A toy company needs a six-legged radio-controlled battle walker for children of eight and over, who duel across living-room floors. The player aims the turret, and the toy must walk the way it aims, in any direction and with no end stop. It carries a dart launcher, a hit target and leg armour, which already exist and clip on; the existing 2.4 GHz handset is kept. It must survive a child who holds a leg or twists the turret while it is driving.

Toy safety follows EN 71 and IEC 62115: the cell cover needs a tool and keeps its fastener. The aiming light is class 1 (IEC 60825-1).

| Target | Value |
|---|---|
| Volume | 100,000 a year |
| Factory cost, without cells, handset and clip-on items | €12 at most |
| Room in any pose, bare | 400 mm circle, 240 mm high |
| Mass, bare with cells | 635 g |
| Payload | 215 g |
| Supply | 6 V, four AA cells (IEC LR6) |
| Play on one set of cells | 20 min |
| Speed, loaded, fresh cells, hard floor or short carpet | 0.5 km/h or more |
| Half turn of the aim | 3 s or less |
| Belly clearance | 50 mm or more |
| Slope on which it stands, stopped anywhere in its stride | 10° |
| Launcher fits | T-rail 21.6 mm over the lips, 15.6 mm over the neck; two contacts 11 mm apart |
| Target fits | round post 27 mm across, 17.5 mm high; two contacts 16 mm apart |
| Armour tabs fit | openings 8 x 6.5 and 8 x 4.5 mm in the lower legs |

The designer's answer:

**Six legs for twelve euros**

A leg needs to swing and to lift, so driving each joint takes at least twelve servos. At €1 each they use up the whole cost limit before there is a shell or a board. I therefore allow two brushed motors, one to walk and one to aim, and let linkages do the rest.

The slope target wants three feet down at all times, so the legs work as two tripods half a turn apart. Separate cranks at each hip would do that, but they fix the walking direction to the hub. I prefer one central carrier, a star, which moves every leg at once. If the crank that moves it hangs from the turret and swivels in the star, the stroke always lies along the aim. Two stars in opposite phase would need two guides and two rods. One star does it if three short arms end inside their hip axes and three long arms reach through the hips and end outside. The same push then swings one tripod forward and the other back.

The hips sit at 41 mm radius and the balls at 15 and 74 mm, so the levers are 26 and 33 mm. The star goes 7 mm each way fore and aft and 3 mm each way up and down. The feet stand about 97 mm (low legs) and 93 mm (high legs) outside their hips:

- Swing: 7 × 97/26 = 26 mm and 7 × 93/33 = 20 mm each way, or about 92 mm of stride a turn.
- Lift: 3 × 97/26 = 11 mm and 3 × 93/33 = 8 mm.

When a leg points along the heading, swinging it does nothing. There the ball moves along the leg, so a push rod slides on a guide pin in the thigh and bends the knee.

**Keeping the star level and square**

A plain connecting rod would tilt as it turns. I use two equal crank wheels, driven the same way by one pinion, with their pins in upright slots of a yoke. The slots keep the yoke upright and carry it fore and aft. An eccentric on the lower wheel, between the yoke's jaws, gives the rise. The star's hollow stem slides in a shoe on a cross slide in the belly, so the star can go anywhere in its plane but cannot turn.

The height limit settles where this drive goes. The case reaches down to 117 mm, through the turret's neck. Stood on the turret's floor at 139 mm it would lift everything above it by 22 mm, from about 220 to 242 mm, which is over the limit.

**Enough push from a small motor**

The gait motor is a 280 size, 9,500 rpm idle at 6 V. Through 8:36, 10:40 and 10:30 teeth the ratio is 54. I estimate a mean demand at the cranks of 0.12 N m on a hard floor and 0.16 on carpet, with footfall peaks of 0.34 to 0.40 at full speed. The motor stalls at about 0.44 N m there on fresh cells. A ratio of 40 would walk faster, but its stall falls to 0.44 × 40/54 = 0.33 N m, below those peaks even on fresh cells. At 54 and 110 rpm it walks 0.092 × 110 × 60 = 607 m/h.

A held leg jams the train, so a sprung dog clutch sits one mesh before the cranks. It slips at 0.14 N m, which is 0.14 × 3 × 0.94 = 0.39 N m at the cranks. At mid stroke that is a push of 0.39/0.007 = 56 N on the star; near the ends of the stroke a jammed leg can see more, which is to be tested, and the eccentric can lift with 0.39/0.003 = 130 N. If one long arm takes it all sideways, the H-section at the hub sees 56 × 65 = 3,640 N mm on about 70 mm³, or 52 MPa. Glass-filled PA6 breaks at about 110 MPa when moist and bears that, so star and yoke are PA6-GF30. But 130 N would put 130 × 7/8.2 = 111 MPa on the neck behind a ball, so the necks must get thicker. The crank wheels are pressed on 4 mm steel axles, and the clutch pinion on a 3 mm steel shaft held at both ends.

**A turret that no wire leaves**

With the cells in the hub, the turret would need a slip ring or an end stop. I put cells, board and both motors in the turret. The second motor, a 130 size, drives a pinion that walks round an internal ring gear fixed to the hub, 622:1 in all. At 10,500 rpm that is 17 rpm. Turning 6 N of turret on greased acetal takes about 6 × 0.3 × 0.043 = 0.08 N m, against 0.34 rated. The same clutch parts slip here at about 1.2 N m, below the 1.5 N m stall, so a twisted turret costs no teeth. The turret slides on the ring's top face, and a retainer under the hub's roof holds it down.

The cells lie in one layer in a tray under the deck. Moulded shoulders let only a plus nub reach its leaf. The door has two hooks and a captive M2 screw in a brass insert. Leads are 26 AWG, and the seven board sockets are all different, so no two plugs can be swapped. The leads to the upper shell have slack to lift it 30 mm.

**Materials and moulds**

At 100,000 a year every plastic piece is injection moulded in its own colour, which saves painting. Walls of 1.5 to 2 mm and draft follow from that, as do open half shells for thighs and shins. Only two pieces need a side core: the upper shell, for its switch window, and the yoke, for the hole in its foot. Shells and legs are ABS. Crank and clutch wheels, ring, push rods and slide are acetal, and the pinions that load them most are PA6, since unlike plastics wear each other less. The lens is clear PC. Clutch shafts are cold headed, and battery contacts are stamped from spring steel and nickel-plated. Motors, steel pins, screws, switch, speaker and the class 1 light module are bought.

**Putting it together**

The rods go on the greased star first, then thighs and shins close round them. The gait drive is built as a closed unit, with both crank pins pointing the same way or the yoke will not go on. Drives, board and speaker go in the lower shell; tray, switch and sight go in the upper. The turret is set on the hub and its retainer screwed on. Then, upside down, the hip halves, the legs on their star and the belly cover follow. For service, two screws in wells of the deck and two under the nose open the turret while it stays on the hub.

**Against the brief**

- Volume: not shown yet. Every piece is moulded, stamped, headed, coiled, etched or bought, which suits it, but mould cavities and assembly time are still to be worked out.
- Cost: not costed, which must be done before release. Two motors, no slip ring and moulded-in colour serve it; about 130 screws work against it.
- Room: met. The legs stay within 180 mm of the axis (limit 200), and the top reaches about 220 mm at full rise (limit 240).
- Mass: missed. The brief asks for 635 g; the pieces add up to an estimated 776 g with alkaline cells. I worked the loads for 991 g with payload. The 776 − 635 = 141 g too many is more than the four cells weigh, and shells and legs thin enough to save it may not survive a held leg, so I need the buyer's answer before moulds are cut: will 776 g do?
- Payload, 215 g: carried in those loads; walking with it is to be tested.
- Supply: met, 6 V from four AA cells.
- Handset: kept, but the board in the model carries only its sockets so far. The radio and the rest of the circuit must be added and tested with the handset.
- Play, 20 min: to be tested. At about 0.7 A it takes 0.23 Ah.
- Speed: to be tested; I estimate 0.65 km/h loaded on a hard floor and 0.6 on carpet.
- Half turn: 1.8 s at the motor's rated point, against 3 s; met.
- Belly clearance: met, 62 mm against 50, with all six feet down, its lowest.
- Slope: to be tested; I estimate tipping at 17° on three feet.
- Launcher, target and armour fits: drawn to the given sizes, but draft takes up to 0.4 mm off rail and openings, the post tapers from 27.4 mm at its foot to 26.8 mm, and gussets stand round its lower 10 mm. Whatever fouls the existing items must be trimmed.
- Tool-only cell cover with a kept fastener: met, as the screw's 2 mm thread is kept by a 1.7 mm hole. Class 1 light: the bought module is; the toy with its lens has still to be measured. EN 71 and IEC 62115 as a whole: not met while the motors lack their cut-outs; then to be tested.
- Abuse: not met yet. Both clutches guard the gears, but nothing guards a stalled motor on half-used cells; to be tested once the cut-outs and thicker necks are in.

The weak spot is the gait motor. Its rated torque gives 0.09 N m at the cranks and walking asks 0.12, so I need a motor rated for the 0.16 of carpet, and its heat over a full set of cells must be measured. The hardest footfalls reach the clutch's slip point, so its spring must be stiffer and the star's loads worked again. On half-used cells the stall drops to about 0.33 N m, and I expect only 0.35 km/h on carpet. The legs also depend on grease: dry, the drive cannot work them. Cutting off a blocked motor needs firmware that is still to be written. On half-used cells a held leg or turret stalls its motor before the clutch slips (0.33 against 0.39 N m, and 1.5 × 0.33/0.44 = 1.1 against 1.2), and a motor left like that can get hot enough to burn a child or start a fire. The model that follows still lacks a thermal cut-out on each motor that works without the firmware, and I will not release it until these are in and tested.

design.py (build123d, millimetres) builds the pieces and their assembly, and ends with product, the parts list, where each made piece names the folder of its shop programs. Its other words: bodies: what moves as one, the first standing still; joins: how the copies of a body hold; joints: a tree, each at 0 in the pose drawn; flexible: thin and springy; loops: pins that close a linkage; couples: gears, screws, belts and cables; cables: drawn only; order: each copy with the way it comes from, and how far; show: about six seconds of the product at work; along: threaded on before the wire is fixed; yearly: how many are made in a year; spec: the ratings, loads, sizes and flows of such a product; turn: leaves its place by turning; drives: what moves each axis; tools: tool points with their payload; balances: it walks, flies, swims or balances. Part 1 of 3:

FILE: design.py
"""Six-legged radio-controlled battle walker: the bare core, without armour, launcher or target.

Two motors in the turret do all the work. One turns twin cranks, whose upright yoke carries a star round a flat ellipse
in the plane of the heading. The star's long arms end outside the hips of the three high legs, its short arms
inside those of the three low legs, so the two tripods step half a turn apart. The other motor turns the turret.
"""
import cmath
import math
from typing import NamedTuple

from build123d import *


ADD, CUT = Mode.ADD, Mode.SUBTRACT
WALL, DRAFT, FINE_DRAFT = 1.8, 1.0, 0.6


class Screw(NamedTuple):
    """A pan-head screw for plastics and the holes that it needs."""
    d: float
    head: float
    high: float
    pilot: float
    clear: float
    recess: float
    boss: float


SMALL = Screw(2.0, 3.8, 1.66, 1.6, 2.2, 4.4, 4.4)
LARGE = Screw(2.6, 4.9, 2.16, 2.1, 2.8, 5.4, 5.6)
FLANGE_D, FLANGE_T = 8, 0.6  # washer head of the retaining screws
PLAY, CLOSE_PLAY, PIN_PLAY = 0.25, 0.2, 0.15  # running fits: of two mouldings, of two in a drive, of a moulding on a steel pin

# Hub
LEG_ANGLES = [270, 330, 30, 90, 150, 210]  # low and high legs in turn, from the front
HIP_R, HIP_Z = 41, 99
BELLY_Z, ROOF_Z, COLLAR_Z = 71, 127, 136.8
PLATE_T, COLLAR_R, BELLY_R = 2, 49.3, 48.5
PILLAR_R, PILLAR_D, PILLAR_BORE = 44.6, 7.8, 5
PILLARS = [(PILLAR_R * math.cos(math.radians(a + 30)), PILLAR_R * math.sin(math.radians(a + 30))) for a in LEG_ANGLES]
BELLY_BOSS_D, BELLY_BOSS_H = 6.4, 2.5
DISH_R, DISH_FLOOR_R, DISH_Z = 33, 22, 62.5
NECK_R, NECK_PLAY = 28.8, 0.15
PIVOT_D = 6  # hip stubs and thigh trunnions
FRAME_X, FRAME_IN, FRAME_OUT, FRAME_CLEAR, FRAME_TOP = 7, 13.8, 17.5, 25.5, 27.8
FRAME_PEG_D, FRAME_PEG_X = 1.6, 5.1

# Star and cross slide
THROW, LIFT = 7, 3  # the star goes so far fore and aft, and so far up and down
BALL_D, BALL_NECK, NECK_ROOT, NECK_L, SOCKET_R, SOCKET_MOUTH = 7, 3.5, 5.2, 11, 5, 50
CAP_SCREWS, CAP_EAR_R, CAP_T = [3 - 6j, 3 + 6j], 2.6, 2.4
STAR_HUB_D, STAR_LOW, STAR_STEP, STAR_TOP, JOURNAL_D, JOURNAL_END_D, STAR_FLOAT = 14, -3, 4, 12, 8, 6, 0.1
ARM_W, ARM_WEB, ARM_HIGH, ARM_LOW, ARM_TIP = 6.2, 2.2, 7.5, -4.7, 2.5
STEM_X, STEM_Y, STEM_R, STEM_L, STEM_WALL, STEM_NOSE, STEM_DRAFT = 8, 6.5, 1.5, 23, 2.2, 1, 0.5
SLIDE_Z, SLIDE_T, SLIDE_X, SLIDE_Y, SLIDE_R, LEDGE_W, RAIL_T = 79.6, 4, 22.2, 14.4, 3.3, 1.2, 2
SLIDE_SCREWS = [(x, y) for x in (25, -25) for y in (6.5, -6.5)]
SHOE_X, SHOE_Y, SHOE_T, SHOE_SCREW_Y, SHOE_Z = 13, 8.9, 2.6, 11.7, SLIDE_Z + 1.2
JIG_X, JIG_D = 10.5, 2.2  # a pin through belly and shoe holds the shoe under the stem while the hub is closed

# Legs. Thighs, shins and rods lie in XY (x outward, y up) and part on z = 0.
HOOD_R, HOOD_BACK, THIGH_DEEP, THIGH_WIDE, THIGH_SLIM, THIGH_WALL = 25, -6, 16, 13.5, 4.6, 1.6
THIGH_RAMP = (57, 66, 6.5, 7.5)  # corner x, nose x, nose half height, run of the slope
THIGH_SCREWS = [(24, -9.9), (49, -9.9)]
HOOD_LINES = [[(17.6, 3), (15.6, 9), (10.5, 14), (8.6, 19.5)], [(14.4, 3), (12.8, 7.6), (8.2, 12.2)]]  # above the axis, and mirrored below it
HEX_R, HEX_RIDGE, RELIEF = 8.7, 1.3, 0.35
SHIN_HALF, SHIN_WALL, SHIN_EDGE = 8.5, 1.7, 3
SLEEVE_D, SLEEVE_L, SLEEVE_SEAT, SLEEVE_RECESS = 5, 11.6, 6.8, 6.8
SLEEVE_FLATS, SLEEVE_SHOULDER, GATE_FLAT = 3.8, THIGH_SLIM + 0.15, 0.2
POST_SEAT = 2.4  # where the heads of the half shells' screws bear
ROD_T, ROD_EYE_R, ROD_RIM, ROD_SLIM, ROD_WIDE, GUIDE_BOSS_D = 3, 4.3, 1.65, 2.8, 4, 8.4
SHIN_BLADE = [(0.6, -60, 120), (1.4, -88, 150), (-2.6, -124, 4), (6.6, -124, 4), (18.5, -93, 200), (27.5, -58, 250), (34, -23, 14), (26.5, 1.6, 10), (10, 10.6, 35), (-3, 12.8, 12), (-13, 6, 4)]
SHIN_WINDOWS = [(19, -84, 6.5), (12.5, -102, 6.5), (1.5, -90, 4.5), (0.5, -102, 4.5)]  # x, y, height; for the armour's tabs
SHIN_WINDOW_W = 8
SHIN_FLAMES = [  # tip to tip: x0, y0, x1, y1, width, sway
    (10.5, -3, 12.5, -13, 2.2, 0.8), (14.5, -1, 15.7, -12.5, 1.8, 0.5), (10, -21, 10.5, -34, 2.2, 0.8), (14.5, -19.5, 14.5, -43, 2.6, 1.2),
    (19, -22, 19.5, -47, 2.8, 1.3), (24.8, -22, 23.6, -44, 2.4, 0.9), (22, -47, 18.5, -72, 2.4, 0.9), (15.8, -55, 13.2, -74.5, 2.2, 0.9),
    (10, -53, 8.5, -75, 2.4, 1.0), (15, -77, 9.5, -99, 1.8, 0.7), (7.2, -84, 5.5, -108, 1.8, -0.6), (5.8, -52, 5.9, -76, 1.1, 0.3), (28.6, -22, 26.4, -42, 1.1, 0.3),
    (5.4, -19, 6, -24, 1.1, 0.2), (19.2, -50, 16.8, -73, 0.9, 0.5), (10.9, -84, 8.2, -101, 0.8, 0.3), (19, -10.8, 24.5, -13.5, 1.2, 0.3)]
SHIN_BROW = [(6.4, -30), (7.5, -30), (7.9, -17.7, 5), (20.1, -14.8), (19.9, -13.7), (6.8, -16.8, 6.1)]
SHIN_CROWN = [(6.2, -14.5), (7.3, -14.5), (7.3, 1.6, 5.5), (18, 1.6, 4), (23.2, -5.2), (24.1, -4.6), (18.5, 2.7, 5.1), (6.2, 2.7, 6.6)]
SHIN_BACK_SCREWS = [(6.8, -46.5), (9.5, -79.5)]


class Leg(NamedTuple):
    """One of the two kinds of leg, at mid stroke."""
    name: str
    ball: float  # from the hip axis, outward
    tilt: float  # of the thigh
    knee: complex  # on the thigh
    guide: complex
    slot: float  # of the push rod's slot to the thigh
    lean: float  # of the shin to the thigh
    pivot: float  # heights on the shin
    pin: float
    step: float
    screws: list
    end: list  # the thigh's outline round the knee
    cheek: list  # the shin's edge beside the thigh


HIGH = Leg("High", 33, -1, 93 + 24.9j, 50 + 0j, -2, 0, 0, -34.5, -45.5, [(19.8, -7.5), (14, -50), (4.2, -113.5)],
           [(98.5, -16, 8), (108, -13, 5), (106.5, 0, 10), (98, 31, 5.8), (88.4, 31, 5.8), (82.5, 16, 1.5)],
           [(-9.5, 15), (-6.4, 6.4), (-7.2, -6.2, 5), (-1, -7.6), (-5.2, -29), (-6.4, -50)])
LOW = Leg("Low", -26, 7.5, 88 - 18.3j, 42 + 3.3j, -6.5, -4.2, -26.9, 0.3, -35.8, [(22.5, -17.5), (8.5, -38.3), (4.2, -113.5)],
          [(78, -16, 1.5), (84, -24.4, 5.5), (93, -24.4, 5.5), (105, 9.5, 5), (96, 16, 16)],
          [(8, 15), (9.5, 6.9), (-8.2, 7.4, 6.3), (-1.2, -19.6), (-6.6, -22, 4), (-5, -40)])

# Turret
FLOOR_Z, SEAM_Z, DECK_Z, BOX_Z, POST_Z = 137.1, 156.5, 177, 185.5, 203
FLOOR_TOP, CEILING = FLOOR_Z + 1.9, DECK_Z - WALL
TURRET_R, CONE_ANGLE = 49, 38
BOX_X0, BOX_X1, BOX_Y = 3, 59.4, 23.2
BULGE_X, BULGE_Y, NOSE_X, NOSE_Y, NOSE_CORNER = -64.2, 34, -106.5, 24.5, 12
NOSE_TOP = [(-72, DECK_Z, 70), (-103, 167.8, 7), (NOSE_X - 1.5, 159, 0)]
POST_X, POST_D, GUSSET_R, GUSSET_LOW, GUSSET_HIGH, GUSSET_T, GUSSETS = 33, 27.4, 19.2, 190.5, 195.5, 1.6, 8
GROOVE_PITCH, GROOVE_W, GROOVE_DEEP, GROOVES = 7.3, 1.2, 0.5, 6
CONTACT_Y, CONTACT_D = 8, 1.5
RAIL_X, RAIL_LIP, RAIL_Y = 7.8, 10.8, 53  # the launcher slides down onto this T-rail at the back, and its catch snaps under it
LAUNCHER_CONTACTS = [(x, 45) for x in (-5.5, 5.5)]
DECK_SCREWS, DECK_JOINT_Z = [(32, -27), (32, 27)], 168  # in wells from above, so the turret opens while it is on the hub
NOSE_SCREWS, NOSE_JOINT_Z = [(-72, -21), (-72, 21)], SEAM_Z + 5  # from below
RETAINER_SCREWS = [(25.4 * math.cos(math.radians(a)), 25.4 * math.sin(math.radians(a))) for a in (80, 200, 320)]
SIGHT_BACK, SIGHT_FRONT, SIGHT_Z, SIGHT_CORE, SIGHT_WING, SIGHT_ROOT = 49.2, 93, 166, 5.5, 10.5, 11.5
SIGHT_LOW, SIGHT_CHIN, SIGHT_TOP, SIGHT_SCREW, SIGHT_WALL = 150, 155, 176.6, (80, 173.4), 1.5
SIGHT_NECK, SIGHT_NECK_TOP, SIGHT_SCREW_SEAT = 4.5, 170, 8
BEZEL_R, BEZEL_L, LENS_R, LENS_RIM_R, LENS_RIM_T = 7, 2.4, 5.2, 5.9, 1
LENS_X, LENS_CROWN, LENS_EDGE, LENS_HOLLOW = SIGHT_FRONT - 0.3, 2.8, 1.6, 1.27
LASER_D, LASER_L, LASER_X = 6, 10, 77
SPEAKER_X, SPEAKER_D = -86, 28
SWITCH_Z, SWITCH_L, SWITCH_W, SWITCH_H, SWITCH_TRAVEL, SWITCH_WINDOW = 180, 12.7, 6.9, 8, 4, 9.2
SWITCH_X = BOX_X1 - 3.4  # its face; the lever stands 1 out of the wall
SWITCH_STOP_L, SWITCH_STOP_T, SWITCH_STOP_H, SWITCH_TILT = 12, 1.1, 1, 9  # a rib behind the switch, which is swung up in front of it
SWITCH_SCREWS = [(SWITCH_X - SWITCH_H / 2 - 0.6, y) for y in (9.3, -9.3)]

# Battery bay for four IEC LR6 (AA) cells
CELL_D, CELL_L, CELL_PITCH, CELL_Z = 14.3, 50.3, 14.6, 167.5
BAY_X, BAY_L, BAY_W, BAY_WALL, BAY_END, BAY_FLOOR, BAY_RIM, BAY_SIDE, CLIP_Z = -36.9, 53.7, 58.8, 1.8, 2.4, 158.8, 175, 173.3, 174.6
BAY_SCREWS, BAY_EAR_Z = [(-20, -36), (-7, 36), (-69.8, 0)], 166
SCOOP, SCOOP_R, SCOOP_FLOOR = -17.5 + 30.9j, 6.5, 161.5  # a fingertip gets under the outer cell here
HATCH_L, HATCH_W, DOOR_T, DOOR_LAP, DOOR_SCREW, DOOR_HOOKS = 52.2, 58.8, 1.5, 1.5, (-28.5, 34.6), (-54, -16)
DOOR_RIB_T, DOOR_RIB_Z, DOOR_RIBS = 1, 173.7, (-28, -CELL_PITCH, 0, CELL_PITCH, 26.4)
CAPTIVE_NECK_D, CAPTIVE_NECK_L, CAPTIVE_L, CAPTIVE_HOLE, INSERT_D, INSERT_L = 1.4, 2.5, 5.5, 1.7, 3, 4
LEAD_NOTCH_W, LEAD_NOTCH_IN, LEAD_NOTCH_Z = 4.4, 5, 163.5
DOOR_PAD, DOOR_PAD_D, DOOR_PAD_H = (-37, -9), 9.5, 0.9
CLIP_T, CLIP_R, CLIP_W, CLIP_BACK, LEAF_W, CLIP_LEAF, CLIP_ANGLE = 0.25, 1, 9, 5.7, 5.8, 7, 21  # the leaves as they stand free: 2 to 5.5 N on cells of 49.2 to 50.5
CLIP_EYE, CLIP_EYE_D, CLIP_STOP, CLIP_STOP_Z, LEAF_ROOT = 2.5, 1.6, 0.8, 168.4, CLIP_R + 0.1
KEEPER_T, KEEPER_LAP, KEEPER_TOP = 1.2, 1.3, 171.5
SHOULDER_X, SHOULDER_GAP, SHOULDER_T, SHOULDER_TOP, NUB_D, NUB_L = 2.9, 6.6, 1.3, 169.5, 5.1, 1.2  # only the plus nub gets between the shoulders to its leaf

# Gearing
FINE, COARSE, SHIFT, THINNING = 0.6, 0.8, 0.35, 0.06  # modules, the pinions' profile shift, half the backlash
WHEEL_TIP, PINION_ROOT = 1.25, 1.4  # in modules: long teeth keep a contact ratio of 1.2 when the load takes up the bearings' play
ROOT_FILLET = 0.35  # in modules
MOTOR_Z, PINION_Z, WHEEL_Z, CLUTCH_Z, CRANK_Z, RING_Z = 8, 10, 36, 40, 30, 96
WHEEL_T, SHORT_PINION, LONG_PINION, MOTOR_PINION_L, GEAR_PIN_D = 2.5, 4, 7.3, 5, 2
PIN_SEAT_D = GEAR_PIN_D - 0.03  # holds the pin upright until the cover shuts it in
PINION_BORE = GEAR_PIN_D - 0.04
CLUTCH_LEVELS = (5.3, 7.1, 9.5, 10.3, 13, 20.7, 21.7, 24.7)  # ends of teeth, journal, flange, dogs, wheel, spring, collar, shaft
CLUTCH_HUB_D, CLUTCH_HUB_L, CLUTCH_ROOM = 4.9, 4.5, 1.3  # the wheel lifts 0.7 to ride over its dogs
CLUTCH_JOURNAL_D, CLUTCH_FLANGE_D, CLUTCH_SHAFT_D, CLUTCH_DOGS = 10.4, 13, 3, 8
CLUTCH_TIP = 2.2  # the shaft stands so far out of the pinion
SPRING_D, SPRING_WIRE, SPRING_FREE = 6.6, 0.7, 13  # 16 to 18 N: the greased dogs ride over at 0.14 N m
CRANK_T, CRANK_HUB_D, CRANK_PIN_D, CAM_D, CAM_T = 5, 9.6, 5, 13, 2.8
AXLE_D, AXLE_L, AXLE_Z, AXLE_BOSS_D, AXLE_BOSS_H = 4, 20, 0.7, 7, 2.4
YOKE_BACK, YOKE_FACE, YOKE_W, YOKE_EYE_R, JAW_TOP, JAW_T = -3.9, -0.7, 5.8, 5.2, 2, 2.6
RING_R, RING_T, RING_PEG_D = 43, 8, 3
RING_PEGS = [(43.5 * math.cos(math.radians(a)), 43.5 * math.sin(math.radians(a))) for a in (12, 132, 252)]
FIRST, MIDDLE, SECOND, LAST = FINE * (MOTOR_Z + WHEEL_Z) / 2, FINE * (PINION_Z + WHEEL_Z) / 2, FINE * (PINION_Z + CLUTCH_Z) / 2, COARSE * (PINION_Z + CRANK_Z) / 2
GAIT_RATIO = WHEEL_Z * CLUTCH_Z * CRANK_Z / (MOTOR_Z * PINION_Z**2)
YAW_RATIO = WHEEL_Z**2 * CLUTCH_Z * RING_Z / (MOTOR_Z * PINION_Z**3)


class Motor(NamedTuple):
    d: float
    flats: float
    body: float
    cap: float
    tabs: float
    shaft: float
    boss: float
    boss_h: float


GAIT_MOTOR = Motor(24.2, 18.3, 30.8, 6, 3.5, 10, 8, 2)  # size 280
YAW_MOTOR = Motor(20.1, 15.1, 25, 5, 3, 9, 6.1, 1.6)  # size 130


def turn(degrees):
    return cmath.rect(1, math.radians(degrees))


def bearing(v):
    return math.degrees(cmath.phase(v))


def xy(v):
    return v.real, v.imag


def meet(a, ra, b, rb):
    """The point ra from a and rb from b, right of the line from a to b."""
    d = abs(b - a)
    along = (ra**2 - rb**2 + d**2) / (2 * d)
    return a + (b - a) / d * complex(along, -math.sqrt(ra**2 - along**2))


# Gait gear case, in its own plane: x is the product's y, y its z, and z its x
LOWER_CRANK = 132j
GAIT_CLUTCH = LOWER_CRANK + LAST * 1j
UPPER_CRANK = GAIT_CLUTCH + LAST * turn(153)  # 13 of the 40 common pitches from the lower one, so both pins keep in phase
ROD_SEAT, ROD_FOOT = (HIP_Z + z - LOWER_CRANK.imag for z in (STAR_TOP + STAR_FLOAT, STAR_LOW - STAR_FLOAT))  # the star's seat, from the middle of the lower slot
GAIT_ROTOR = -7.5 + 163.2j
GAIT_GEAR = meet(GAIT_CLUTCH, SECOND, GAIT_ROTOR, FIRST)
CASE_BACK, CRANK_FACE, FRAME_FACE, CASE_FRONT, SLEEVE_END = -5.9, 2.3, 7.5, 21.8, 35
STEADY_R, STEADY_FOOT, STEADY_WAYS, STEADY_ROOM, STEADY_TOP, STEADY_FACE = 3, 6.6, (-6, 40, 86), 11.3, 0, CRANK_FACE - 0.2  # the bracket that bears the clutch shaft's tip
STEADY_RING_D, STEADY_SPOKES, STEADY_REACH, STEADY_RIB_T = 14, (0, bearing(UPPER_CRANK - GAIT_CLUTCH), 205, 270), 13, 1.4
CASE_SCREWS, CASE_SPIGOT_D = [15.8 + 143.2j, -26.2 + 168.9j, -18.2 + 137.6j], 4.6
GAIT_GEAR_Z = CRANK_FACE + CLUTCH_LEVELS[4] + CLUTCH_ROOM + WHEEL_T  # the back of its wheel
GAIT_PIN_Z, MOTOR_FLOAT = FRAME_FACE + 1.2, 0.35
CRANK_PHASE = 180  # the pins point forward
CASE_FEET, CASE_FOOT_Z = [(-10.3, -17), (-10.3, 4.5), (26.5, 11)], 146

# Yaw train, on the turret's floor
YAW_CLUTCH = COARSE * (RING_Z - PINION_Z) / 2 * turn(150)
YAW_GEAR = meet(0, 33.2, YAW_CLUTCH, SECOND)
YAW_LONG_GEAR = meet(0, 33.2, YAW_GEAR, MIDDLE)
YAW_ROTOR = meet(0, 34.2, YAW_LONG_GEAR, FIRST)
YAW_CLUTCH_Z, YAW_PIN_Z, YAW_WHEEL_Z, YAW_LID_Z, YAW_MOTOR_Z = 132, 136, 139.6, 149.7, 146.7
YAW_GEAR_Z = YAW_CLUTCH_Z + CLUTCH_LEVELS[4] + CLUTCH_ROOM + WHEEL_T  # the top of its wheel
YAW_MOTOR_TURN = bearing(YAW_ROTOR - YAW_LONG_GEAR) + 90
YAW_SCREWS = [(-40, 2), (-14.7, 12.3), (22, 33)]
YAW_SLOT_RUN, YAW_SOCKET_H = 0.3, 1.5  # the lid's slots run so far each way, along the line of the outer posts
BOARD_Z, BOARD_T, PLUG_H = 145.5, 1.2, 8
BOARD_SCREWS = [(-43, -8), (-20.5, -35.5), (19.5, -33.5)]


class Plug(NamedTuple):
    """A socket on the board with its keyed plug in it. The two leads take the outer ways."""
    x: float
    y: float
    span: float  # between the outer ways
    length: float
    width: float
    socket: float  # heights, empty and with the plug in
    high: float


PLUGS = {  # no two are alike, so no leads can be swapped
    "battery": Plug(-29, -27, 2.5, 7.5, 3.8, 6, PLUG_H),  # JST EH, two ways
    "gait": Plug(11.2, -36.5, 5, 10, 3.8, 6, PLUG_H),  # JST EH, three ways
    "launcher": Plug(-19.5, -0.8, 2, 5.9, 4.5, 6, PLUG_H),  # JST PH, two ways
    "yaw": Plug(-11.5, -36.5, 4, 7.9, 4.5, 6, PLUG_H),  # JST PH, three ways
    "light": Plug(-4.2, -36.5, 1.5, 4.5, 3.5, 4.5, 5.6),  # JST ZH, two ways
    "target": Plug(2.1, -36.5, 3, 6, 3.5, 4.5, 5.6),  # JST ZH, three ways
    "speaker": Plug(-41, -25, 1.25, 4.25, 3.2, 4.2, 5.7),  # Molex PicoBlade, two ways
}


# Drawing helpers

def outline(points):
    """A face from corners (x, y) or (x, y, radius)."""
    corners = [complex(p[0], p[1]) for p in points]
    ends, edges = [], []
    for k, p in enumerate(points):
        c, r = corners[k], p[2] if len(p) > 2 else 0
        u, v = corners[k - 1] - c, corners[(k + 1) % len(points)] - c
        u, v = u / abs(u), v / abs(v)
        half = abs(cmath.phase(v / u)) / 2
        ends.append((c + u * r / math.tan(half), c + (u + v) / abs(u + v) * r * (1 / math.sin(half) - 1), c + v * r / math.tan(half)) if r else (c, None, c))
    for k, (a, mid, b) in enumerate(ends):
        if mid is not None:
            edges.append(Edge.make_three_point_arc(xy(a), xy(mid), xy(b)))
        edges.append(Edge.make_line(xy(b), xy(ends[(k + 1) % len(ends)][0])))
    face = Face(Wire(edges))
    return face if face.normal_at().Z > 0 else -face


def inset(points, by):
    """The corners of an anticlockwise outline, moved in."""
    corners, moved = [complex(p[0], p[1]) for p in points], []
    for k, p in enumerate(points):
        u, v = corners[k] - corners[k - 1], corners[(k + 1) % len(points)] - corners[k]
        u, v = u / abs(u), v / abs(v)
        bend = cmath.phase(v / u)
        radius = max(p[2] - math.copysign(by, bend), 0.3) if len(p) > 2 and p[2] else 0
        moved.append((*xy(corners[k] + 1j * (u + v) / abs(u + v) * by / math.cos(bend / 2)), radius))
    return moved


def box(x0, y0, x1, y1, r=0):
    return [(x0, y0, r), (x1, y0, r), (x1, y1, r), (x0, y1, r)]


def bevelled_box(x, y, by):
    return [(x - by, -y), (x, by - y), (x, y - by), (x - by, y), (by - x, y), (-x, y - by), (-x, by - y), (by - x, -y)]


def flatted(d, flats):
    """A round section with two flats."""
    r, half = d / 2, flats / 2
    x = math.sqrt(r * r - half * half)
    return Face(Wire([Edge.make_three_point_arc((x, -half), (r, 0), (x, half)), Edge.make_line((x, half), (-x, half)),
                      Edge.make_three_point_arc((-x, half), (-r, 0), (-x, -half)), Edge.make_line((-x, -half), (x, -half))]))


def band(circles, grow=0):
    """The face inside a band that is drawn anticlockwise round circles (centre, radius)."""
    circles = [(complex(c), r + grow) for c, r in circles]
    pairs = list(zip(circles, circles[1:] + circles[:1]))
    ways = [cmath.phase(b - a) - math.acos((ra - rb) / abs(b - a)) for (a, ra), (b, rb) in pairs]
    edges = []
    for k, ((a, ra), (b, rb)) in enumerate(pairs):
        sweep = (ways[k] - ways[k - 1]) % math.tau
        edges.append(Edge.make_three_point_arc(*(xy(a + cmath.rect(ra, ways[k - 1] + sweep * f)) for f in (0, 0.5, 1))))
        edges.append(Edge.make_line(xy(a + cmath.rect(ra, ways[k])), xy(b + cmath.rect(rb, ways[k]))))
    return Face(Wire(edges))


def prism(face, z0, z1, draft=DRAFT):
    """The face as it is at z0, drawn to z1 and narrowing by the draft."""
    face = face if isinstance(face, (Face, Compound)) else outline(face)
    way = Vector(0, 0, abs(z1 - z0))
    solid = Solid.extrude_taper(face, way, draft) if draft else Solid.extrude(face, way)
    return Pos(0, 0, z0) * (solid if z1 > z0 else solid.mirror(Plane.XY))


def pad(face, z0, z1, mode=ADD, draft=DRAFT):
    add(prism(face, z0, z1, draft), mode=mode)


def relief(faces, z):
    """Sinks a pattern into the face at z."""
    add([prism(face, z - RELIEF, z + 1, 0) for face in faces], mode=CUT)


def peg(at, d, z0, z1, draft=FINE_DRAFT):
    """A round boss or core pin, d across at z0 and narrowing toward z1."""
    at, high = xy(at) if isinstance(at, complex) else at, abs(z1 - z0)
    plane = Plane((*at, z0), x_dir=(1, 0, 0), z_dir=(0, 0, z1 - z0))
    return Solid.make_cone(d / 2, d / 2 - high * math.tan(math.radians(draft)), high, plane) if draft else Solid.make_cylinder(d / 2, high, plane)


def boss(at, d, z0, z1, draft=FINE_DRAFT, mode=ADD):
    """At one place, or at each of a list."""
    add([peg(place, d, z0, z1, draft) for place in (at if isinstance(at, list) else [at])], mode=mode)


def hole(at, d, z0, z1, draft=0):
    boss(at, d, z0, z1, draft, CUT)


def lead_in(at, d, z, into, size=0.3):
    """A chamfer at the mouth of a hole; into is 1 or -1 along z."""
    hole(at, d + 2 * size, z, z + into * (size + 0.05), 45)


def pilot(at, screw, z0, z1):
    deep = abs(z1 - z0) > 7.5
    hole(at, screw.pilot + 0.06 * deep, z0, z1, FINE_DRAFT * deep)
    lead_in(at, screw.pilot, z0, math.copysign(1, z1 - z0))


def stack(levels):
    """A faceted solid through outlines (z, corners)."""
    return Solid.make_loft([Pos(0, 0, z) * outline(corners).outer_wire() for z, corners in levels], ruled=True)


def turned(profile, axis=Axis.Z):
    """A solid of revolution from corners (radius, z), or (x, radius) about X."""
    return Solid.revolve((Plane.XZ if axis == Axis.Z else Plane.XY) * outline(profile), 360, axis)


def softened(solid, radius):
    """The solid with the edges round its top rounded."""
    return solid.fillet(radius, solid.faces().sort_by(Axis.Z)[-1].outer_wire().edges())


def teeth(module, count, shift, tip=0.95, root=1.25, thinning=THINNING):
    """An involute gear of 20 degrees pressure angle, with a tooth on +x. Flanks that go on under the base circle end in fillets."""
    pressure = math.radians(20)
    pitch = module * count / 2
    base, top, foot = pitch * math.cos(pressure), pitch + module * (tip + shift), pitch - module * (root - shift)
    involute = lambda r: math.tan(a := math.acos(min(base / r, 1))) - a
    half = lambda r: (module * (math.pi / 2 + 2 * shift * math.tan(pressure)) - thinning) / (2 * pitch) + involute(pitch) - involute(r)
    start, edges = max(base, foot), []
    flank = [start, (2 * start + top) / 3, top]
    toe = module * ROOT_FILLET * (foot < start)
    spread = math.asin(toe / (foot + toe))
    for k in range(count):
        at = lambda r, side, n=k: xy(cmath.rect(r, math.tau * n / count + side * half(r)))
        rise, fall = [at(r, -1) for r in flank], [at(r, 1) for r in flank[::-1]]
        floor = lambda side, n=k: xy(cmath.rect(foot, math.tau * n / count + side * (half(foot) + spread)))
        edges += [Edge.make_three_point_arc(*rise), Edge.make_line(rise[-1], fall[0]), Edge.make_three_point_arc(*fall), Edge.make_line(floor(1), floor(-1, k + 1))]
        for side in (-1, 1) if toe else ():
            heel = at((foot + toe) * math.cos(spread), side)
            edges += [Edge.make_line(at(start, side), heel), Edge.make_tangent_arc(heel, -Vector(heel), floor(side))]
    return Face(Wire(edges))


def pinion_teeth(module, count, tip=0.95):
    return teeth(module, count, SHIFT, tip, PINION_ROOT)


def wheel_teeth(module, count):
    return teeth(module, count, -SHIFT, WHEEL_TIP)


def meshed(angle, count, way, other):
    """How a gear of `other` teeth stands when it lies toward `way` from one of `count` teeth that stands at `angle`."""
    return way + 180 - (180 - count * (way - angle)) / other


# Leg linkage

def link_pin(leg, bend=0):
    """Where the push rod's pin lies on the thigh."""
    return leg.knee + 1j * (leg.pin - leg.pivot) * turn(leg.lean + bend)


def rod_points(leg):
    """Guide and pin on the push rod, which has its origin in the ball and its slot along x."""
    ball = leg.ball / turn(leg.tilt)
    return (leg.guide - ball) / turn(leg.slot), (link_pin(leg) - ball) / turn(leg.slot)


def rod_place(leg, bend):
    """The ball's place and the push rod's angle on the thigh."""
    guide, pin = rod_points(leg)
    span, off = link_pin(leg, bend) - leg.guide, (pin - guide).imag
    way = span / complex(math.sqrt(abs(span) ** 2 - off**2), off)
    return link_pin(leg, bend) - pin * way, bearing(way)


def leg_pose(leg, shift, rise=0):
    """Hip swing, thigh lift and knee bend when the star is shifted (outward + 1j * sideways) and raised."""
    plan = leg.ball + shift
    ball = complex(math.copysign(abs(plan), leg.ball), rise)
    low, high = -25, 25
    for _ in range(50):
        bend = (low + high) / 2
        too_far = (abs(rod_place(leg, bend)[0]) - abs(ball)) * leg.ball * (leg.pivot - leg.pin) > 0
        low, high = (low, bend) if too_far else (bend, high)
    return bearing(plan / leg.ball), bearing(ball / rod_place(leg, bend)[0]), bend


# Legs

def screw_posts(places, heads, wall_z, face_z):
    """Posts that join two half shells: sunk for the heads, or cored for the threads, with a spigot between them."""
    if heads:
        boss(places, SMALL.recess + 2.4, wall_z + 0.3, 0)
        hole(places, SMALL.recess, face_z + 0.1, POST_SEAT, FINE_DRAFT)
        hole(places, SMALL.clear, 0, POST_SEAT)
        hole(places, SMALL.boss + 0.05, 0, 1)
    else:
        boss(places, SMALL.boss + 2 * (wall_z + 1.3) * math.tan(math.radians(FINE_DRAFT)) - 0.1, wall_z + 0.3, -1)
        pilot(places, SMALL, -1, wall_z - 0.2)


def sleeve_socket(at):
    """Takes the flatted end of a pin sleeve: it bears the pin's load, and holds it while its screws are driven."""
    pad(Pos(*at) * flatted(SLEEVE_D + 0.1, SLEEVE_FLATS + 0.1), SLEEVE_SHOULDER - 0.1, SLEEVE_L / 2, CUT)


def ramped(less):
    """The wide root of a thigh, which slopes down to the slim part in three facets; less: the wall."""
    corner, nose, half, run = THIGH_RAMP
    deep, top = THIGH_DEEP + 0.3, THIGH_WIDE - less
    def level(z, edge=0):
        back = run * max(z - THIGH_SLIM + less / 2, 0) / (THIGH_WIDE - THIGH_SLIM) + z * 0.02 + less * 1.1
        y = deep - less - z * 0.02 - edge
        return z, [(5, -y), (corner - back + deep - y - less * 1.3, -y), (nose - back, -half + less * 0.2), (nose - back, half - less * 0.2), (corner - back + deep - y - less * 1.3, y), (5, y)]
    return stack([level(0), level(THIGH_SLIM - less / 2), level(top - 1.8 + less / 2), level(top, 1.8 - less / 2)])


def hood_opening():
    """The back of the hood, open toward the star."""
    return stack([(z, box(-30, -30, HOOD_BACK + z * 0.02, 30)) for z in (-1, 15)])


def thigh_end(leg):
    return [(45, -THIGH_DEEP), *leg.end, (45, THIGH_DEEP)]


def hexagons(first, field, keep_off):
    """The honeycomb's panels inside a field, clear of the holes."""
    cells = []
    for column in range(-1, 4):
        for row in range(-2, 3):
            centre = first + HEX_R * complex(1.5 * column, math.sqrt(3) * (row + column / 2 % 1))
            cell = outline([xy(centre + (HEX_R - HEX_RIDGE / math.sqrt(3)) * turn(60 * k)) for k in range(6)]) & outline(field)
            if cell:
                cells += [f for f in cell.cut(*keep_off).faces() if f.area > 9] if cell.faces() else []
    return cells


def disc(at, d):
    return Pos(*at) * Face(Wire.make_circle(d / 2))


def thigh_half(leg, heads):
    """Half a thigh: hood, wide root, slim end with the knee's ear and the arc slot for the push rod's pin."""
    guide, wide, slim = xy(leg.guide), THIGH_WIDE - THIGH_WALL, THIGH_SLIM - THIGH_WALL
    reach = leg.pin - leg.pivot
    arc = [leg.knee + 1j * reach * turn(leg.lean + a * 8.3 * 57.3 / abs(reach)) for a in (-1, 0, 1)]
    with BuildSketch() as arc_slot:
        SlotArc(Edge.make_three_point_arc(*map(xy, arc)), SLEEVE_D + 0.8)
    with BuildSketch() as slot_rim:
        SlotArc(Edge.make_three_point_arc(*map(xy, arc)), SLEEVE_D + 0.8 + 2 * HEX_RIDGE)
    with BuildPart() as half:
        add(softened(peg((0, 0), 2 * HOOD_R, 0, THIGH_WIDE, DRAFT), 1.5))
        add(ramped(0))
        add(softened(prism(thigh_end(leg), 0, THIGH_SLIM), 1))
        hole((0, 0), 2 * (HOOD_R - THIGH_WALL), 0, wide, DRAFT)
        add(ramped(THIGH_WALL), mode=CUT)
        pad(inset(thigh_end(leg), THIGH_WALL), 0, slim, CUT)
        add(hood_opening(), mode=CUT)
        # Trunnion; on the low leg it goes on inside and steadies the push rod
        boss((0, 0), PIVOT_D + 0.04, THIGH_WIDE, FRAME_OUT - 0.2)
        if leg.ball < 0:
            boss((0, 0), PIVOT_D, wide + 0.3, ROD_WIDE + 0.15)
        hole((0, 0), PIVOT_D - 2.8, FRAME_OUT, ROD_WIDE + 1.6 if leg.ball < 0 else THIGH_WIDE - 0.1, FINE_DRAFT)
        # Seat of the guide sleeve
        boss(guide, GUIDE_BOSS_D, wide + 0.3, ROD_T / 2 + 0.15)
        hole(guide, SLEEVE_D + 0.25, 0, SLEEVE_SHOULDER, FINE_DRAFT)
        sleeve_socket(guide)
        hole(guide, SLEEVE_D + 1.2, THIGH_WIDE + 0.1, SLEEVE_SEAT, 4)
        hole(guide, SMALL.clear, 0, THIGH_WIDE)
        # Knee
        boss(leg.knee, SLEEVE_D + 6, slim + 0.3, 0)
        hole(leg.knee, SLEEVE_D + PLAY, 0, THIGH_SLIM)
        pad(arc_slot.face(), slim - 0.5, THIGH_SLIM + 0.5, CUT, 0)
        screw_posts(THIGH_SCREWS, heads, wide, THIGH_WIDE)
        # Honeycomb
        rings = [disc(guide, SLEEVE_D + 3.6), *(disc(at, SMALL.recess + 2.4) for at in THIGH_SCREWS if heads)]
        relief(hexagons(leg.guide.real % (1.5 * HEX_R) + 17.4 + 1j * leg.guide.imag, [(20.6, -13), (49.5, -13), (56, -6), (56, 6), (49.5, 13), (20.6, 13)], rings), THIGH_WIDE)
        relief([outline([(x + run, s * y) for run, row in ((0, line), (HEX_RIDGE, line[::-1])) for x, y in row]) for line in HOOD_LINES for s in (1, -1)], THIGH_WIDE)
        side = math.copysign(1, leg.knee.imag)
        relief(hexagons(78 + 4.5j * side, [(68, -7), (62, -13.5), (86, -13.5), (86, 13.5), (62, 13.5), (68, 7)], [disc(xy(leg.knee), 12), slot_rim.face()]), THIGH_SLIM)
        if not heads:
            mirror(about=Plane.XY, mode=Mode.REPLACE)
    return half.part


def shin_outline(leg):
    return [(-13, leg.step + 0.6, 4), (-3.2 if leg.step < -40 else -3.8, leg.step, 0.8), *SHIN_BLADE]


def shin_mouth(leg):
    """Where the thigh comes in."""
    mouth = [*leg.cheek[::-1], (-20, 15), (-20, leg.cheek[-1][1])]
    return stack([(-1, mouth), (SHIN_HALF + 1, inset(mouth, -0.2))])


def shin_windows():
    return [stack([(z, box(x - 3.2, y - high / 2 + z * 0.05, x + 3.6, y + high / 2 - z * 0.05)) for z in (-1, SHIN_WINDOW_W / 2)]) for x, y, high in SHIN_WINDOWS]


def flame(x0, y0, x1, y1, width, sway):
    """One tongue of the flame relief."""
    a, b = complex(x0, y0), complex(x1, y1)
    across = 1j * (b - a) / abs(b - a)
    side = lambda s: [xy(a + (b - a) * t + across * (sway * math.sin(math.tau * t) + s * (0.25 + (width / 2 - 0.25) * math.sin(math.pi * t**0.75)))) for t in (0, 0.25, 0.5, 0.75, 1)]
    rim = side(1) + side(-1)[::-1]
    return Face(Wire([*(Edge.make_three_point_arc(*rim[k:k + 3]) for k in (0, 2, 5, 7)), Edge.make_line(rim[4], rim[5]), Edge.make_line(rim[9], rim[0])]))


def shin_half(leg, back):
    """Half a shin. Its cheek lies over the thigh's end; the two halves carry each other's screws."""
    room, pins = SHIN_HALF - SHIN_WALL, [(0, leg.pivot), (0, leg.pin)]
    own, others = (SHIN_BACK_SCREWS, leg.screws) if back else (leg.screws, SHIN_BACK_SCREWS)
    with BuildPart() as half:
        add(softened(prism(shin_outline(leg), 0, SHIN_HALF, 3), SHIN_EDGE))
        add(softened(prism(inset(shin_outline(leg), SHIN_WALL), 0, room, 3), SHIN_EDGE - SHIN_WALL), mode=CUT)
        add(shin_mouth(leg), mode=CUT)
        add(shin_windows(), mode=CUT)
        boss(pins, SLEEVE_RECESS + 2.2, room + 0.3, SLEEVE_SHOULDER)
        for at in pins:
            sleeve_socket(at)
        hole(pins, SLEEVE_RECESS, SHIN_HALF + 0.1, SLEEVE_SEAT, 20)
        hole(pins, SMALL.clear, 0, SHIN_HALF)
        if not back:
            x, y = own[-1]
            pad(box(x - 4.4, y - 2.7, x, y + 2.7), room - 0.1, 0)  # ties the foot's post to the wall
        screw_posts(own, True, room, SHIN_HALF)
        screw_posts(others, False, room, SHIN_HALF)
        relief([*(flame(*row) for row in SHIN_FLAMES), outline(SHIN_BROW), outline(SHIN_CROWN)], SHIN_HALF)
        if not back:
            mirror(about=Plane.XY, mode=Mode.REPLACE)
    return half.part


def make_high_thigh_right():
    return thigh_half(HIGH, True)


def make_high_thigh_left():
    return thigh_half(HIGH, False)


def make_low_thigh_right():
    return thigh_half(LOW, True)


def make_low_thigh_left():
    return thigh_half(LOW, False)


def make_high_shin_right():
    return shin_half(HIGH, True)


def make_high_shin_left():
    return shin_half(HIGH, False)


def make_low_shin_right():
    return shin_half(LOW, True)


def make_low_shin_left():
    return shin_half(LOW, False)


def socket_room():
    """The ball's seat and the mouth in which its neck swings."""
    slope = math.tan(math.radians(SOCKET_MOUTH))
    return Solid.make_sphere((BALL_D + PLAY) / 2).fuse(turned([(-1, 0), (-1, slope), (-6, 6 * slope), (-6, 0)], Axis.X))


def cap_plan(grow=0):
    return band([(0j, SOCKET_R - 1.6), *((at, CAP_EAR_R) for at in CAP_SCREWS)], grow)


def push_rod(leg):
    """A rimmed web with half a socket, a slot for the guide sleeve and an eye for its pin on the shin."""
    guide, pin = rod_points(leg)
    near, far, web = guide - THROW - 0.8, guide + THROW + 0.8, ROD_T / 2
    deep, wide = (7, ROD_WIDE) if leg.ball < 0 else (6, ROD_SLIM)
    on_arm = near * 10 / abs(near) if leg.ball < 0 else near
    with BuildPart() as rod:
        for way in (1, -1):
            pad(band([(0j, SOCKET_R - 0.6), (near, deep - 0.05)]), 0, way * wide)
            pad(band([(near, deep), (far, deep)]), 0, way * ROD_SLIM)
            pad(band([(far, deep - 0.1), (pin, ROD_EYE_R - 0.1)]), 0, way * ROD_SLIM)
            boss(pin, 2 * ROD_EYE_R, 0, way * (THIGH_SLIM - THIGH_WALL - 0.15))
        for way in (1, -1):
            if leg.ball < 0:
                pad(band([(on_arm, SOCKET_R - 0.2 - ROD_RIM), (near, deep - ROD_RIM - 0.1)]), way * wide, way * web, CUT)
            pad(band([(near, deep - ROD_RIM + 0.05), (far, deep - ROD_RIM + 0.05)]), way * wide, way * web, CUT)
            pad(band([(far, deep - ROD_RIM - 0.1), (pin + (far - pin) * 8 / abs(far - pin), ROD_EYE_R - ROD_RIM)]), way * wide, way * web, CUT)
        pad(cap_plan(0.2), 0, wide + 1, CUT, 0)
        hole((0, 0), 2 * SOCKET_R + 0.6, 0, wide + 1)
        add(Solid.make_sphere(SOCKET_R, angle2=0))
        pad(cap_plan(), 0, -ROD_SLIM)
        boss(CAP_SCREWS, SMALL.boss + 0.2, 0, -5)
        add(socket_room(), mode=CUT)
        pilot(CAP_SCREWS, SMALL, 0, -5)
        pad(band([(near, (SLEEVE_D + PLAY) / 2), (far, (SLEEVE_D + PLAY) / 2)]), -web, web, CUT, 0)
        hole(pin, SLEEVE_D + PLAY, -4, 4)
    return rod.part


def make_short_push_rod():
    return push_rod(HIGH)


def make_long_push_rod():
    return push_rod(LOW)


def make_socket_cap():
    """Screwed down on both sides of the ball."""
    with BuildPart() as cap:
        add(Solid.make_sphere(SOCKET_R, angle1=0))
        pad(cap_plan(), 0, CAP_T)
        add(socket_room(), mode=CUT)
        hole(CAP_SCREWS, SMALL.clear, 0, CAP_T)
    return cap.part


def make_pin_sleeve():
    """The pin of knee, push rod and guide, with two flats and a screw at each end."""
    r, half = SLEEVE_D / 2, SLEEVE_L / 2
    with BuildPart() as sleeve:
        boss((0, 0), SLEEVE_D, -half, half, 0)
        chamfer(sleeve.edges().filter_by(GeomType.CIRCLE), 0.3)
        hole((0, 0), SMALL.pilot, -half, half)
        for way in (1, -1):
            lead_in((0, 0), SMALL.pilot, way * half, -way)
            for s in (1, -1):
                pad(box(-r, s * SLEEVE_FLATS / 2, r, s * SLEEVE_D), way * (SLEEVE_SHOULDER - 0.1), way * half, CUT, 0)
        pad(box(r - GATE_FLAT, -r, r + 1, r), -half, half, CUT, 0)  # a flat keeps the gate's scar out of the bearing
    return sleeve.part


def trunnion_seat():
    return Solid.make_cylinder((PIVOT_D + PLAY) / 2, 40, Plane.XZ.offset(-20))


def make_hip_half():
    """Two of these, peg in hole, make the frame in which a thigh lifts."""
    lean, middle = FRAME_TOP * math.tan(math.radians(FINE_DRAFT)), (FRAME_IN + FRAME_OUT) / 2
    with BuildPart() as half:
        pad(bevelled_box(FRAME_X, FRAME_OUT, 0.5), 0, FRAME_TOP, draft=FINE_DRAFT)
        add(stack([(0, box(-10, -FRAME_IN - lean, 10, FRAME_IN + lean)), (FRAME_CLEAR, box(-10, -FRAME_IN, 10, FRAME_IN))]), mode=CUT)
        add(trunnion_seat(), mode=CUT)
        boss((0, 0), PIVOT_D, FRAME_TOP, FRAME_TOP + PLATE_T, 0)
        chamfer(half.edges().group_by(Axis.Z)[-1], 0.4)
        hole((0, 0), PIVOT_D - 3, FRAME_TOP + PLATE_T, FRAME_TOP - 0.5)
        for s in (1, -1):
            boss((s * FRAME_PEG_X, s * middle), FRAME_PEG_D + 0.04, 0, -2, 0)
            boss((s * FRAME_PEG_X, s * middle), FRAME_PEG_D + 0.04, -2, -2.6, 30)
            hole((s * FRAME_PEG_X, -s * middle), FRAME_PEG_D, 0, 3)
            lead_in((s * FRAME_PEG_X, -s * middle), FRAME_PEG_D, 0, 1, 0.2)
    return half.part


# Hub

HIPS = [HIP_R * turn(angle) for angle in LEG_ANGLES]


def make_cage():
    """Roof, collar and six hollow, ribbed pillars."""
    top = ROOF_Z + PLATE_T
    with BuildPart() as cage:
        boss((0, 0), 2 * COLLAR_R, ROOF_Z, COLLAR_Z, DRAFT)
        hole((0, 0), 2 * (COLLAR_R - WALL), COLLAR_Z, top, DRAFT)
        hole((0, 0), 2 * (NECK_R + NECK_PLAY), ROOF_Z, top)
        lead_in((0, 0), 2 * (NECK_R + NECK_PLAY), top, -1, 0.5)
        pillar = prism(band([(PILLAR_R, PILLAR_D / 2), (PILLAR_R + 2.6 - 2.7j, 1), (PILLAR_R + 2.6 + 2.7j, 1)]), ROOF_Z, BELLY_Z, 0.55)
        ribs = [prism(box(PILLAR_R + 2.6, y - 1, COLLAR_R - 0.2, y + 1), ROOF_Z, BELLY_Z, 0.55) for y in (-2.3, 2.3)]
        fin = prism(box(36.5, -1.05, PILLAR_R, 1.05), ROOF_Z, BELLY_Z, 0.55)
        pillar = pillar.fuse(fin, *ribs)
        add([Rot(0, 0, angle + 30) * pillar for angle in LEG_ANGLES])
        boss(PILLARS, SMALL.boss, BELLY_Z, BELLY_Z - 0.4, 0)
        boss(PILLARS, SMALL.boss, BELLY_Z - 0.4, BELLY_Z - 0.8, 40)
        hole(PILLARS, PILLAR_BORE, top, BELLY_Z + 8, 0.55)
        pilot(PILLARS, SMALL, BELLY_Z - 0.8, BELLY_Z + 8)
        hole(HIPS, PIVOT_D + PLAY, ROOF_Z, top)
        lead_in(HIPS, PIVOT_D + PLAY, ROOF_Z, 1, 0.4)
        hole(RING_PEGS, RING_PEG_D, ROOF_Z, top)
    return cage.part

def make_belly_cover():
    """Rim and dish. A closed frame stands in it, whose two ledges bear the cross slide over all its travel."""
    low, top = BELLY_Z - PLATE_T, SLIDE_Z + SLIDE_T + 0.2
    x, y = SLIDE_X + 0.15, SLIDE_Y + THROW + 0.4
    with BuildPart() as belly:
        pad(box(-x - RAIL_T - 0.1, -y - WALL, x + RAIL_T + 0.1, y + WALL, SLIDE_R + WALL), DISH_Z + 1, top, draft=FINE_DRAFT)
        boss(SLIDE_SCREWS, LARGE.boss + 0.2, DISH_Z + 1, top)
        pad(box(-x - 0.04, -y - 0.04, x + 0.04, y + 0.04, SLIDE_R), top, SLIDE_Z - 0.05, CUT, FINE_DRAFT)
        pad(box(LEDGE_W - x, 0.1 - y, x - LEDGE_W, y - 0.1, SLIDE_R), SLIDE_Z, DISH_Z + 1, CUT, FINE_DRAFT)
        pad(box(-FLANGE_D / 2 - 1, -y - 3, FLANGE_D / 2 + 1, y + 3), top, top - 0.8, CUT, 0)  # the shoe's screws pass over the frame's ends
        add(turned([(0, DISH_Z - 1), (DISH_R + 5, DISH_Z - 1), (DISH_R + 5, low + 1), (DISH_R, low + 1), (DISH_FLOOR_R, DISH_Z + 1), (0, DISH_Z + 1)]), mode=CUT)
        add(turned([(0, DISH_Z), (DISH_FLOOR_R, DISH_Z), (DISH_R, low), (BELLY_R - 0.04, low), (BELLY_R, BELLY_Z), (DISH_R - 0.5, BELLY_Z), (DISH_FLOOR_R - 0.5, DISH_Z + WALL), (0, DISH_Z + WALL)]))
        pilot(SLIDE_SCREWS, LARGE, top, DISH_Z + 6)
        hole((JIG_X, -THROW), JIG_D, DISH_Z, DISH_Z + WALL)
        boss(PILLARS, BELLY_BOSS_D, low, low - BELLY_BOSS_H)
        hole(PILLARS, SMALL.recess - 0.1, low - BELLY_BOSS_H, low - 0.2)
        hole(PILLARS, SMALL.clear, low - 1, BELLY_Z)
        hole(PILLARS, SMALL.boss + 0.15, BELLY_Z, BELLY_Z - 0.8)
        lead_in(PILLARS, SMALL.boss + 0.15, BELLY_Z, -1)
        hole(HIPS, PIVOT_D + PLAY, low, BELLY_Z)
        lead_in(HIPS, PIVOT_D + PLAY, BELLY_Z, -1, 0.4)
    return belly.part


def make_cross_slide():
    """Slides fore and aft in the belly, and the shoe slides across in its channel."""
    end, half, screws = STEM_X + THROW + 0.5, STEM_Y + 0.4, [(0, SHOE_SCREW_Y), (0, -SHOE_SCREW_Y)]
    with BuildPart() as slide:
        pad(box(-SLIDE_X, -SLIDE_Y, SLIDE_X, SLIDE_Y, SLIDE_R), 0, SLIDE_T, draft=0)
        boss(screws, LARGE.boss - 0.4, 0, -2.6, 0)
        pad(inset(box(-SHOE_X - THROW - 0.15, -SHOE_Y, SHOE_X + THROW + 0.15, SHOE_Y, 0.4), -0.15), SHOE_Z - SLIDE_Z - 0.05, SLIDE_T, CUT, 0)
        pad(box(-end, -half, end, half, STEM_R), 0, SLIDE_T, CUT, 0)
        pilot(screws, LARGE, SLIDE_T, -2.6)
    return slide.part


def stem(depth, grow=0):
    """The section of the star's stem, so far under the balls."""
    return inset(box(-STEM_X, -STEM_Y, STEM_X, STEM_Y, STEM_R), depth * math.tan(math.radians(STEM_DRAFT)) - grow)


def make_slide_shoe():
    """The star's stem rises and falls in its window, so the star cannot turn."""
    deepest = HIP_Z - LIFT - SHOE_Z - SHOE_T
    with BuildPart() as shoe:
        pad(box(-SHOE_X, -SHOE_Y, SHOE_X, SHOE_Y, 1), 0, SHOE_T, draft=0)
        pad(stem(deepest, 0.08), 0, SHOE_T, CUT, 0)
        pad(stem(deepest, 0.55), SHOE_T, SHOE_T - 0.5, CUT, 45)
        hole((JIG_X, 0), JIG_D, 0, SHOE_T)
    return shoe.part


def long_arm(r):
    """An H-section, which bears the drive's full force across the arm as well."""
    end, slot = r - NECK_L + 3, ARM_W / 2 - ARM_WEB
    plan = [(2, -ARM_W / 2), (end - 14, -ARM_W / 2), (end, 0.3 - ARM_W / 3), (end, ARM_W / 3 - 0.3), (end - 14, ARM_W / 2), (2, ARM_W / 2)]
    with BuildPart() as arm:
        for way, root in ((1, ARM_HIGH), (-1, ARM_LOW)):
            side = outline([(0, 0), (end + 1, 0), (end - 1, ARM_TIP * way), (0, root)])
            add(Solid.extrude(Plane.XZ.offset(-5) * side, (0, -10, 0)) & prism(plan, 0, 9 * way, FINE_DRAFT))
            pad(band([(STAR_HUB_D / 2 + 2, slot), (end - 11, slot)]), 8 * way, ARM_WEB / 2 * way, CUT, FINE_DRAFT)
    return arm.part


def make_star():
    """Three long and three short arms, each with a ball, on a hollow stem that the slide shoe keeps from turning."""
    arm = long_arm(HIP_R + HIGH.ball)
    with BuildPart() as star:
        boss((0, 0), STAR_HUB_D - 0.1, 0, STAR_TOP)
        pad(stem(0), 0, STEM_NOSE - STEM_L, draft=STEM_DRAFT)
        pad(stem(STEM_L - STEM_NOSE), STEM_NOSE - STEM_L, -STEM_L, draft=40)
        for angle, leg in zip(LEG_ANGLES, (LOW, HIGH) * 3):
            r = HIP_R + leg.ball
            neck = Solid.make_cone(NECK_ROOT / 2, BALL_NECK / 2, NECK_L - 2.8, Plane((r - NECK_L, 0, 0), x_dir=(0, 1, 0), z_dir=(1, 0, 0)))
            add([Rot(0, 0, angle) * part for part in (neck, Pos(r, 0, 0) * Solid.make_sphere(BALL_D / 2), *([arm] if leg.ball > 0 else []))])
            hole(r * turn(angle), 2.2, -4, 4)
        pad(box(STEM_WALL - STEM_X - 0.2, STEM_WALL - STEM_Y - 0.2, STEM_X - STEM_WALL + 0.2, STEM_Y - STEM_WALL + 0.2, 1), -STEM_L, STAR_LOW, CUT, STEM_DRAFT)
        hole((0, 0), JOURNAL_END_D + CLOSE_PLAY, STAR_LOW, STAR_TOP)
        hole((0, 0), JOURNAL_D + CLOSE_PLAY, STAR_TOP, STAR_STEP, FINE_DRAFT)
        lead_in((0, 0), JOURNAL_END_D + CLOSE_PLAY, STAR_STEP, -1)
        lead_in((0, 0), JOURNAL_D + CLOSE_PLAY, STAR_TOP, -1)
    return star.part


def make_ring_gear():
    """Fixed in the collar; the turret slides on its top face."""
    with BuildPart() as ring:
        boss((0, 0), 2 * RING_R, 0, RING_T)
        boss(RING_PEGS, RING_PEG_D + 2.4, 0, 1.8, 0)
        boss(RING_PEGS, RING_PEG_D + 0.08, 0, -PLATE_T + 0.1, 0)
        pad(teeth(COARSE, RING_Z, SHIFT, 1.25, WHEEL_TIP, -THINNING), 0, RING_T, CUT, 0)
    return ring.part


def make_retainer():
    """Screwed to the turret's neck, under the cage's roof."""
    with BuildPart() as retainer:
        boss((0, 0), 2 * NECK_R + 6, 0, -PLATE_T, 0)
        hole((0, 0), 2 * NECK_R - 5, 0, -PLATE_T)
        for at in RETAINER_SCREWS:
            boss(at, LARGE.boss + 1, 0, -PLATE_T, 0)
            hole(at, LARGE.clear, 0, -PLATE_T)
    return retainer.part


# Gears

def make_motor_pinion():
    """Its bore is 0.04 under the motor's plain shaft, as the motor's maker asks; a ground core pin holds it to 0.02."""
    with BuildPart() as pinion:
        pad(pinion_teeth(FINE, MOTOR_Z, tip=0.85), 0, MOTOR_PINION_L, draft=0)
        hole((0, 0), PINION_BORE, 0, MOTOR_PINION_L)
        lead_in((0, 0), PINION_BORE, MOTOR_PINION_L, -1)
    return pinion.part


def compound_gear(pinion):
    with BuildPart() as gear:
        pad(wheel_teeth(FINE, WHEEL_Z), 0, WHEEL_T, draft=0)
        pad(pinion_teeth(FINE, PINION_Z), WHEEL_T, WHEEL_T + pinion, draft=0)
        add(turned([(4.6, WHEEL_T), (5, WHEEL_T - 0.8), (8, WHEEL_T - 0.8), (8.4, WHEEL_T)]), mode=CUT)
        hole((0, 0), GEAR_PIN_D + PIN_PLAY, 0, WHEEL_T + pinion)
        lead_in((0, 0), GEAR_PIN_D + PIN_PLAY, 0, 1)
    return gear.part


def make_compound_gear():
    return compound_gear(SHORT_PINION)


def make_long_compound_gear():
    return compound_gear(LONG_PINION)


def dogs(z0, z1, phase):
    """Ramped teeth on a face: they ride over their mates when the spring gives."""
    rise = abs(z1 - z0) - 0.05
    ridge = lambda r, half: Plane.YZ.offset(r) * outline([(-half, z0), (half, z0), (half - rise, z0 + math.copysign(rise, z1 - z0)), (rise - half, z0 + math.copysign(rise, z1 - z0))]).outer_wire()
    dog = Solid.make_loft([ridge(r, r * math.tan(math.pi / CLUTCH_DOGS / 2) + rise / 2 - 0.06) for r in (3.8, 6)], ruled=True)
    add([Rot(0, 0, 360 / CLUTCH_DOGS * (k + phase)) * dog for k in range(CLUTCH_DOGS)])


def make_clutch_pinion():
    tooth, journal, flange, dog = CLUTCH_LEVELS[:4]
    with BuildPart() as pinion:
        pad(pinion_teeth(COARSE, PINION_Z), 0, tooth, draft=0)
        boss((0, 0), CLUTCH_JOURNAL_D + 0.02, journal, tooth)
        boss((0, 0), CLUTCH_FLANGE_D, flange, journal, DRAFT)
        dogs(flange, dog, 0)
        hole((0, 0), CLUTCH_SHAFT_D - 0.08, 0, flange)
        lead_in((0, 0), CLUTCH_SHAFT_D - 0.08, flange, -1)
    return pinion.part


def make_clutch_wheel():
    """Its hub runs on inside the spring, so that it lifts squarely."""
    flange, dog, wheel = CLUTCH_LEVELS[2:5]
    with BuildPart() as gear:
        pad(wheel_teeth(FINE, CLUTCH_Z), dog, wheel, draft=0)
        add(turned([(5, wheel), (5.4, wheel - 0.8), (9.2, wheel - 0.8), (9.6, wheel)]), mode=CUT)
        boss((0, 0), CLUTCH_HUB_D + 0.1, wheel, wheel + CLUTCH_HUB_L)
        dogs(dog, flange, 0.5)
        hole((0, 0), CLUTCH_SHAFT_D + PIN_PLAY, dog, wheel + CLUTCH_HUB_L)
        lead_in((0, 0), CLUTCH_SHAFT_D + PIN_PLAY, dog, 1)
    return gear.part


def make_clutch_shaft():
    """Its knurl is pressed into the clutch pinion and its collar takes the spring; both ends are plain journals."""
    r, (spring, collar, end) = CLUTCH_SHAFT_D / 2, CLUTCH_LEVELS[5:]
    with BuildPart() as shaft:
        add(turned([(0, -CLUTCH_TIP), (r - 0.3, -CLUTCH_TIP), (r, 0.3 - CLUTCH_TIP), (r, spring), (SPRING_D / 2, spring, 0.25), (SPRING_D / 2, collar, 0.25), (r, collar), (r, end - 0.3), (r - 0.3, end), (0, end)]))
    return shaft.part


def make_clutch_spring():
    with BuildPart() as spring:
        boss((0, 0), SPRING_D, 0, CLUTCH_LEVELS[5] - CLUTCH_LEVELS[4], 0)
        hole((0, 0), SPRING_D - 2 * SPRING_WIRE, 0, SPRING_FREE)
    return spring.part


def make_crank_wheel():
    """Pressed on a steel axle. Its eccentric lifts the rod, and the pin on the eccentric drives it fore and aft."""
    pin_end = YOKE_BACK - CRANK_FACE
    with BuildPart() as wheel:
        pad(wheel_teeth(COARSE, CRANK_Z), 0, CRANK_T, draft=0)
        add(turned([(CRANK_HUB_D / 2, CRANK_T), (CRANK_HUB_D / 2 + 0.2, 2), (8.6, 2), (8.8, CRANK_T)]), mode=CUT)
        boss((LIFT, 0), CAM_D, 0, -CAM_T, 0)
        chamfer(wheel.edges().group_by(Axis.Z)[0], 0.3)
        for s in (1, -1):
            pad(band([(LIFT + 3.55 * turn(s * 75), 1.25), (LIFT + 3.55 * turn(s * 105), 1.25)]), -CAM_T, 0, CUT)
        boss((THROW, 0), CRANK_PIN_D - 0.02, 0.5 - CAM_T, pin_end, 0)
        chamfer(wheel.edges().group_by(Axis.Z)[0], 0.3)
        hole((THROW, 0), 1.8, pin_end, -0.3)
        hole((0, 0), AXLE_D - 0.1, CRANK_T, AXLE_Z - CRANK_FACE)
        lead_in((0, 0), AXLE_D - 0.1, CRANK_T, -1)
    return wheel.part


def foot_hole():
    return Rot(-90, 0, 0) * peg((0, 0), LARGE.pilot + 0.06, ROD_FOOT, ROD_SEAT + 1)
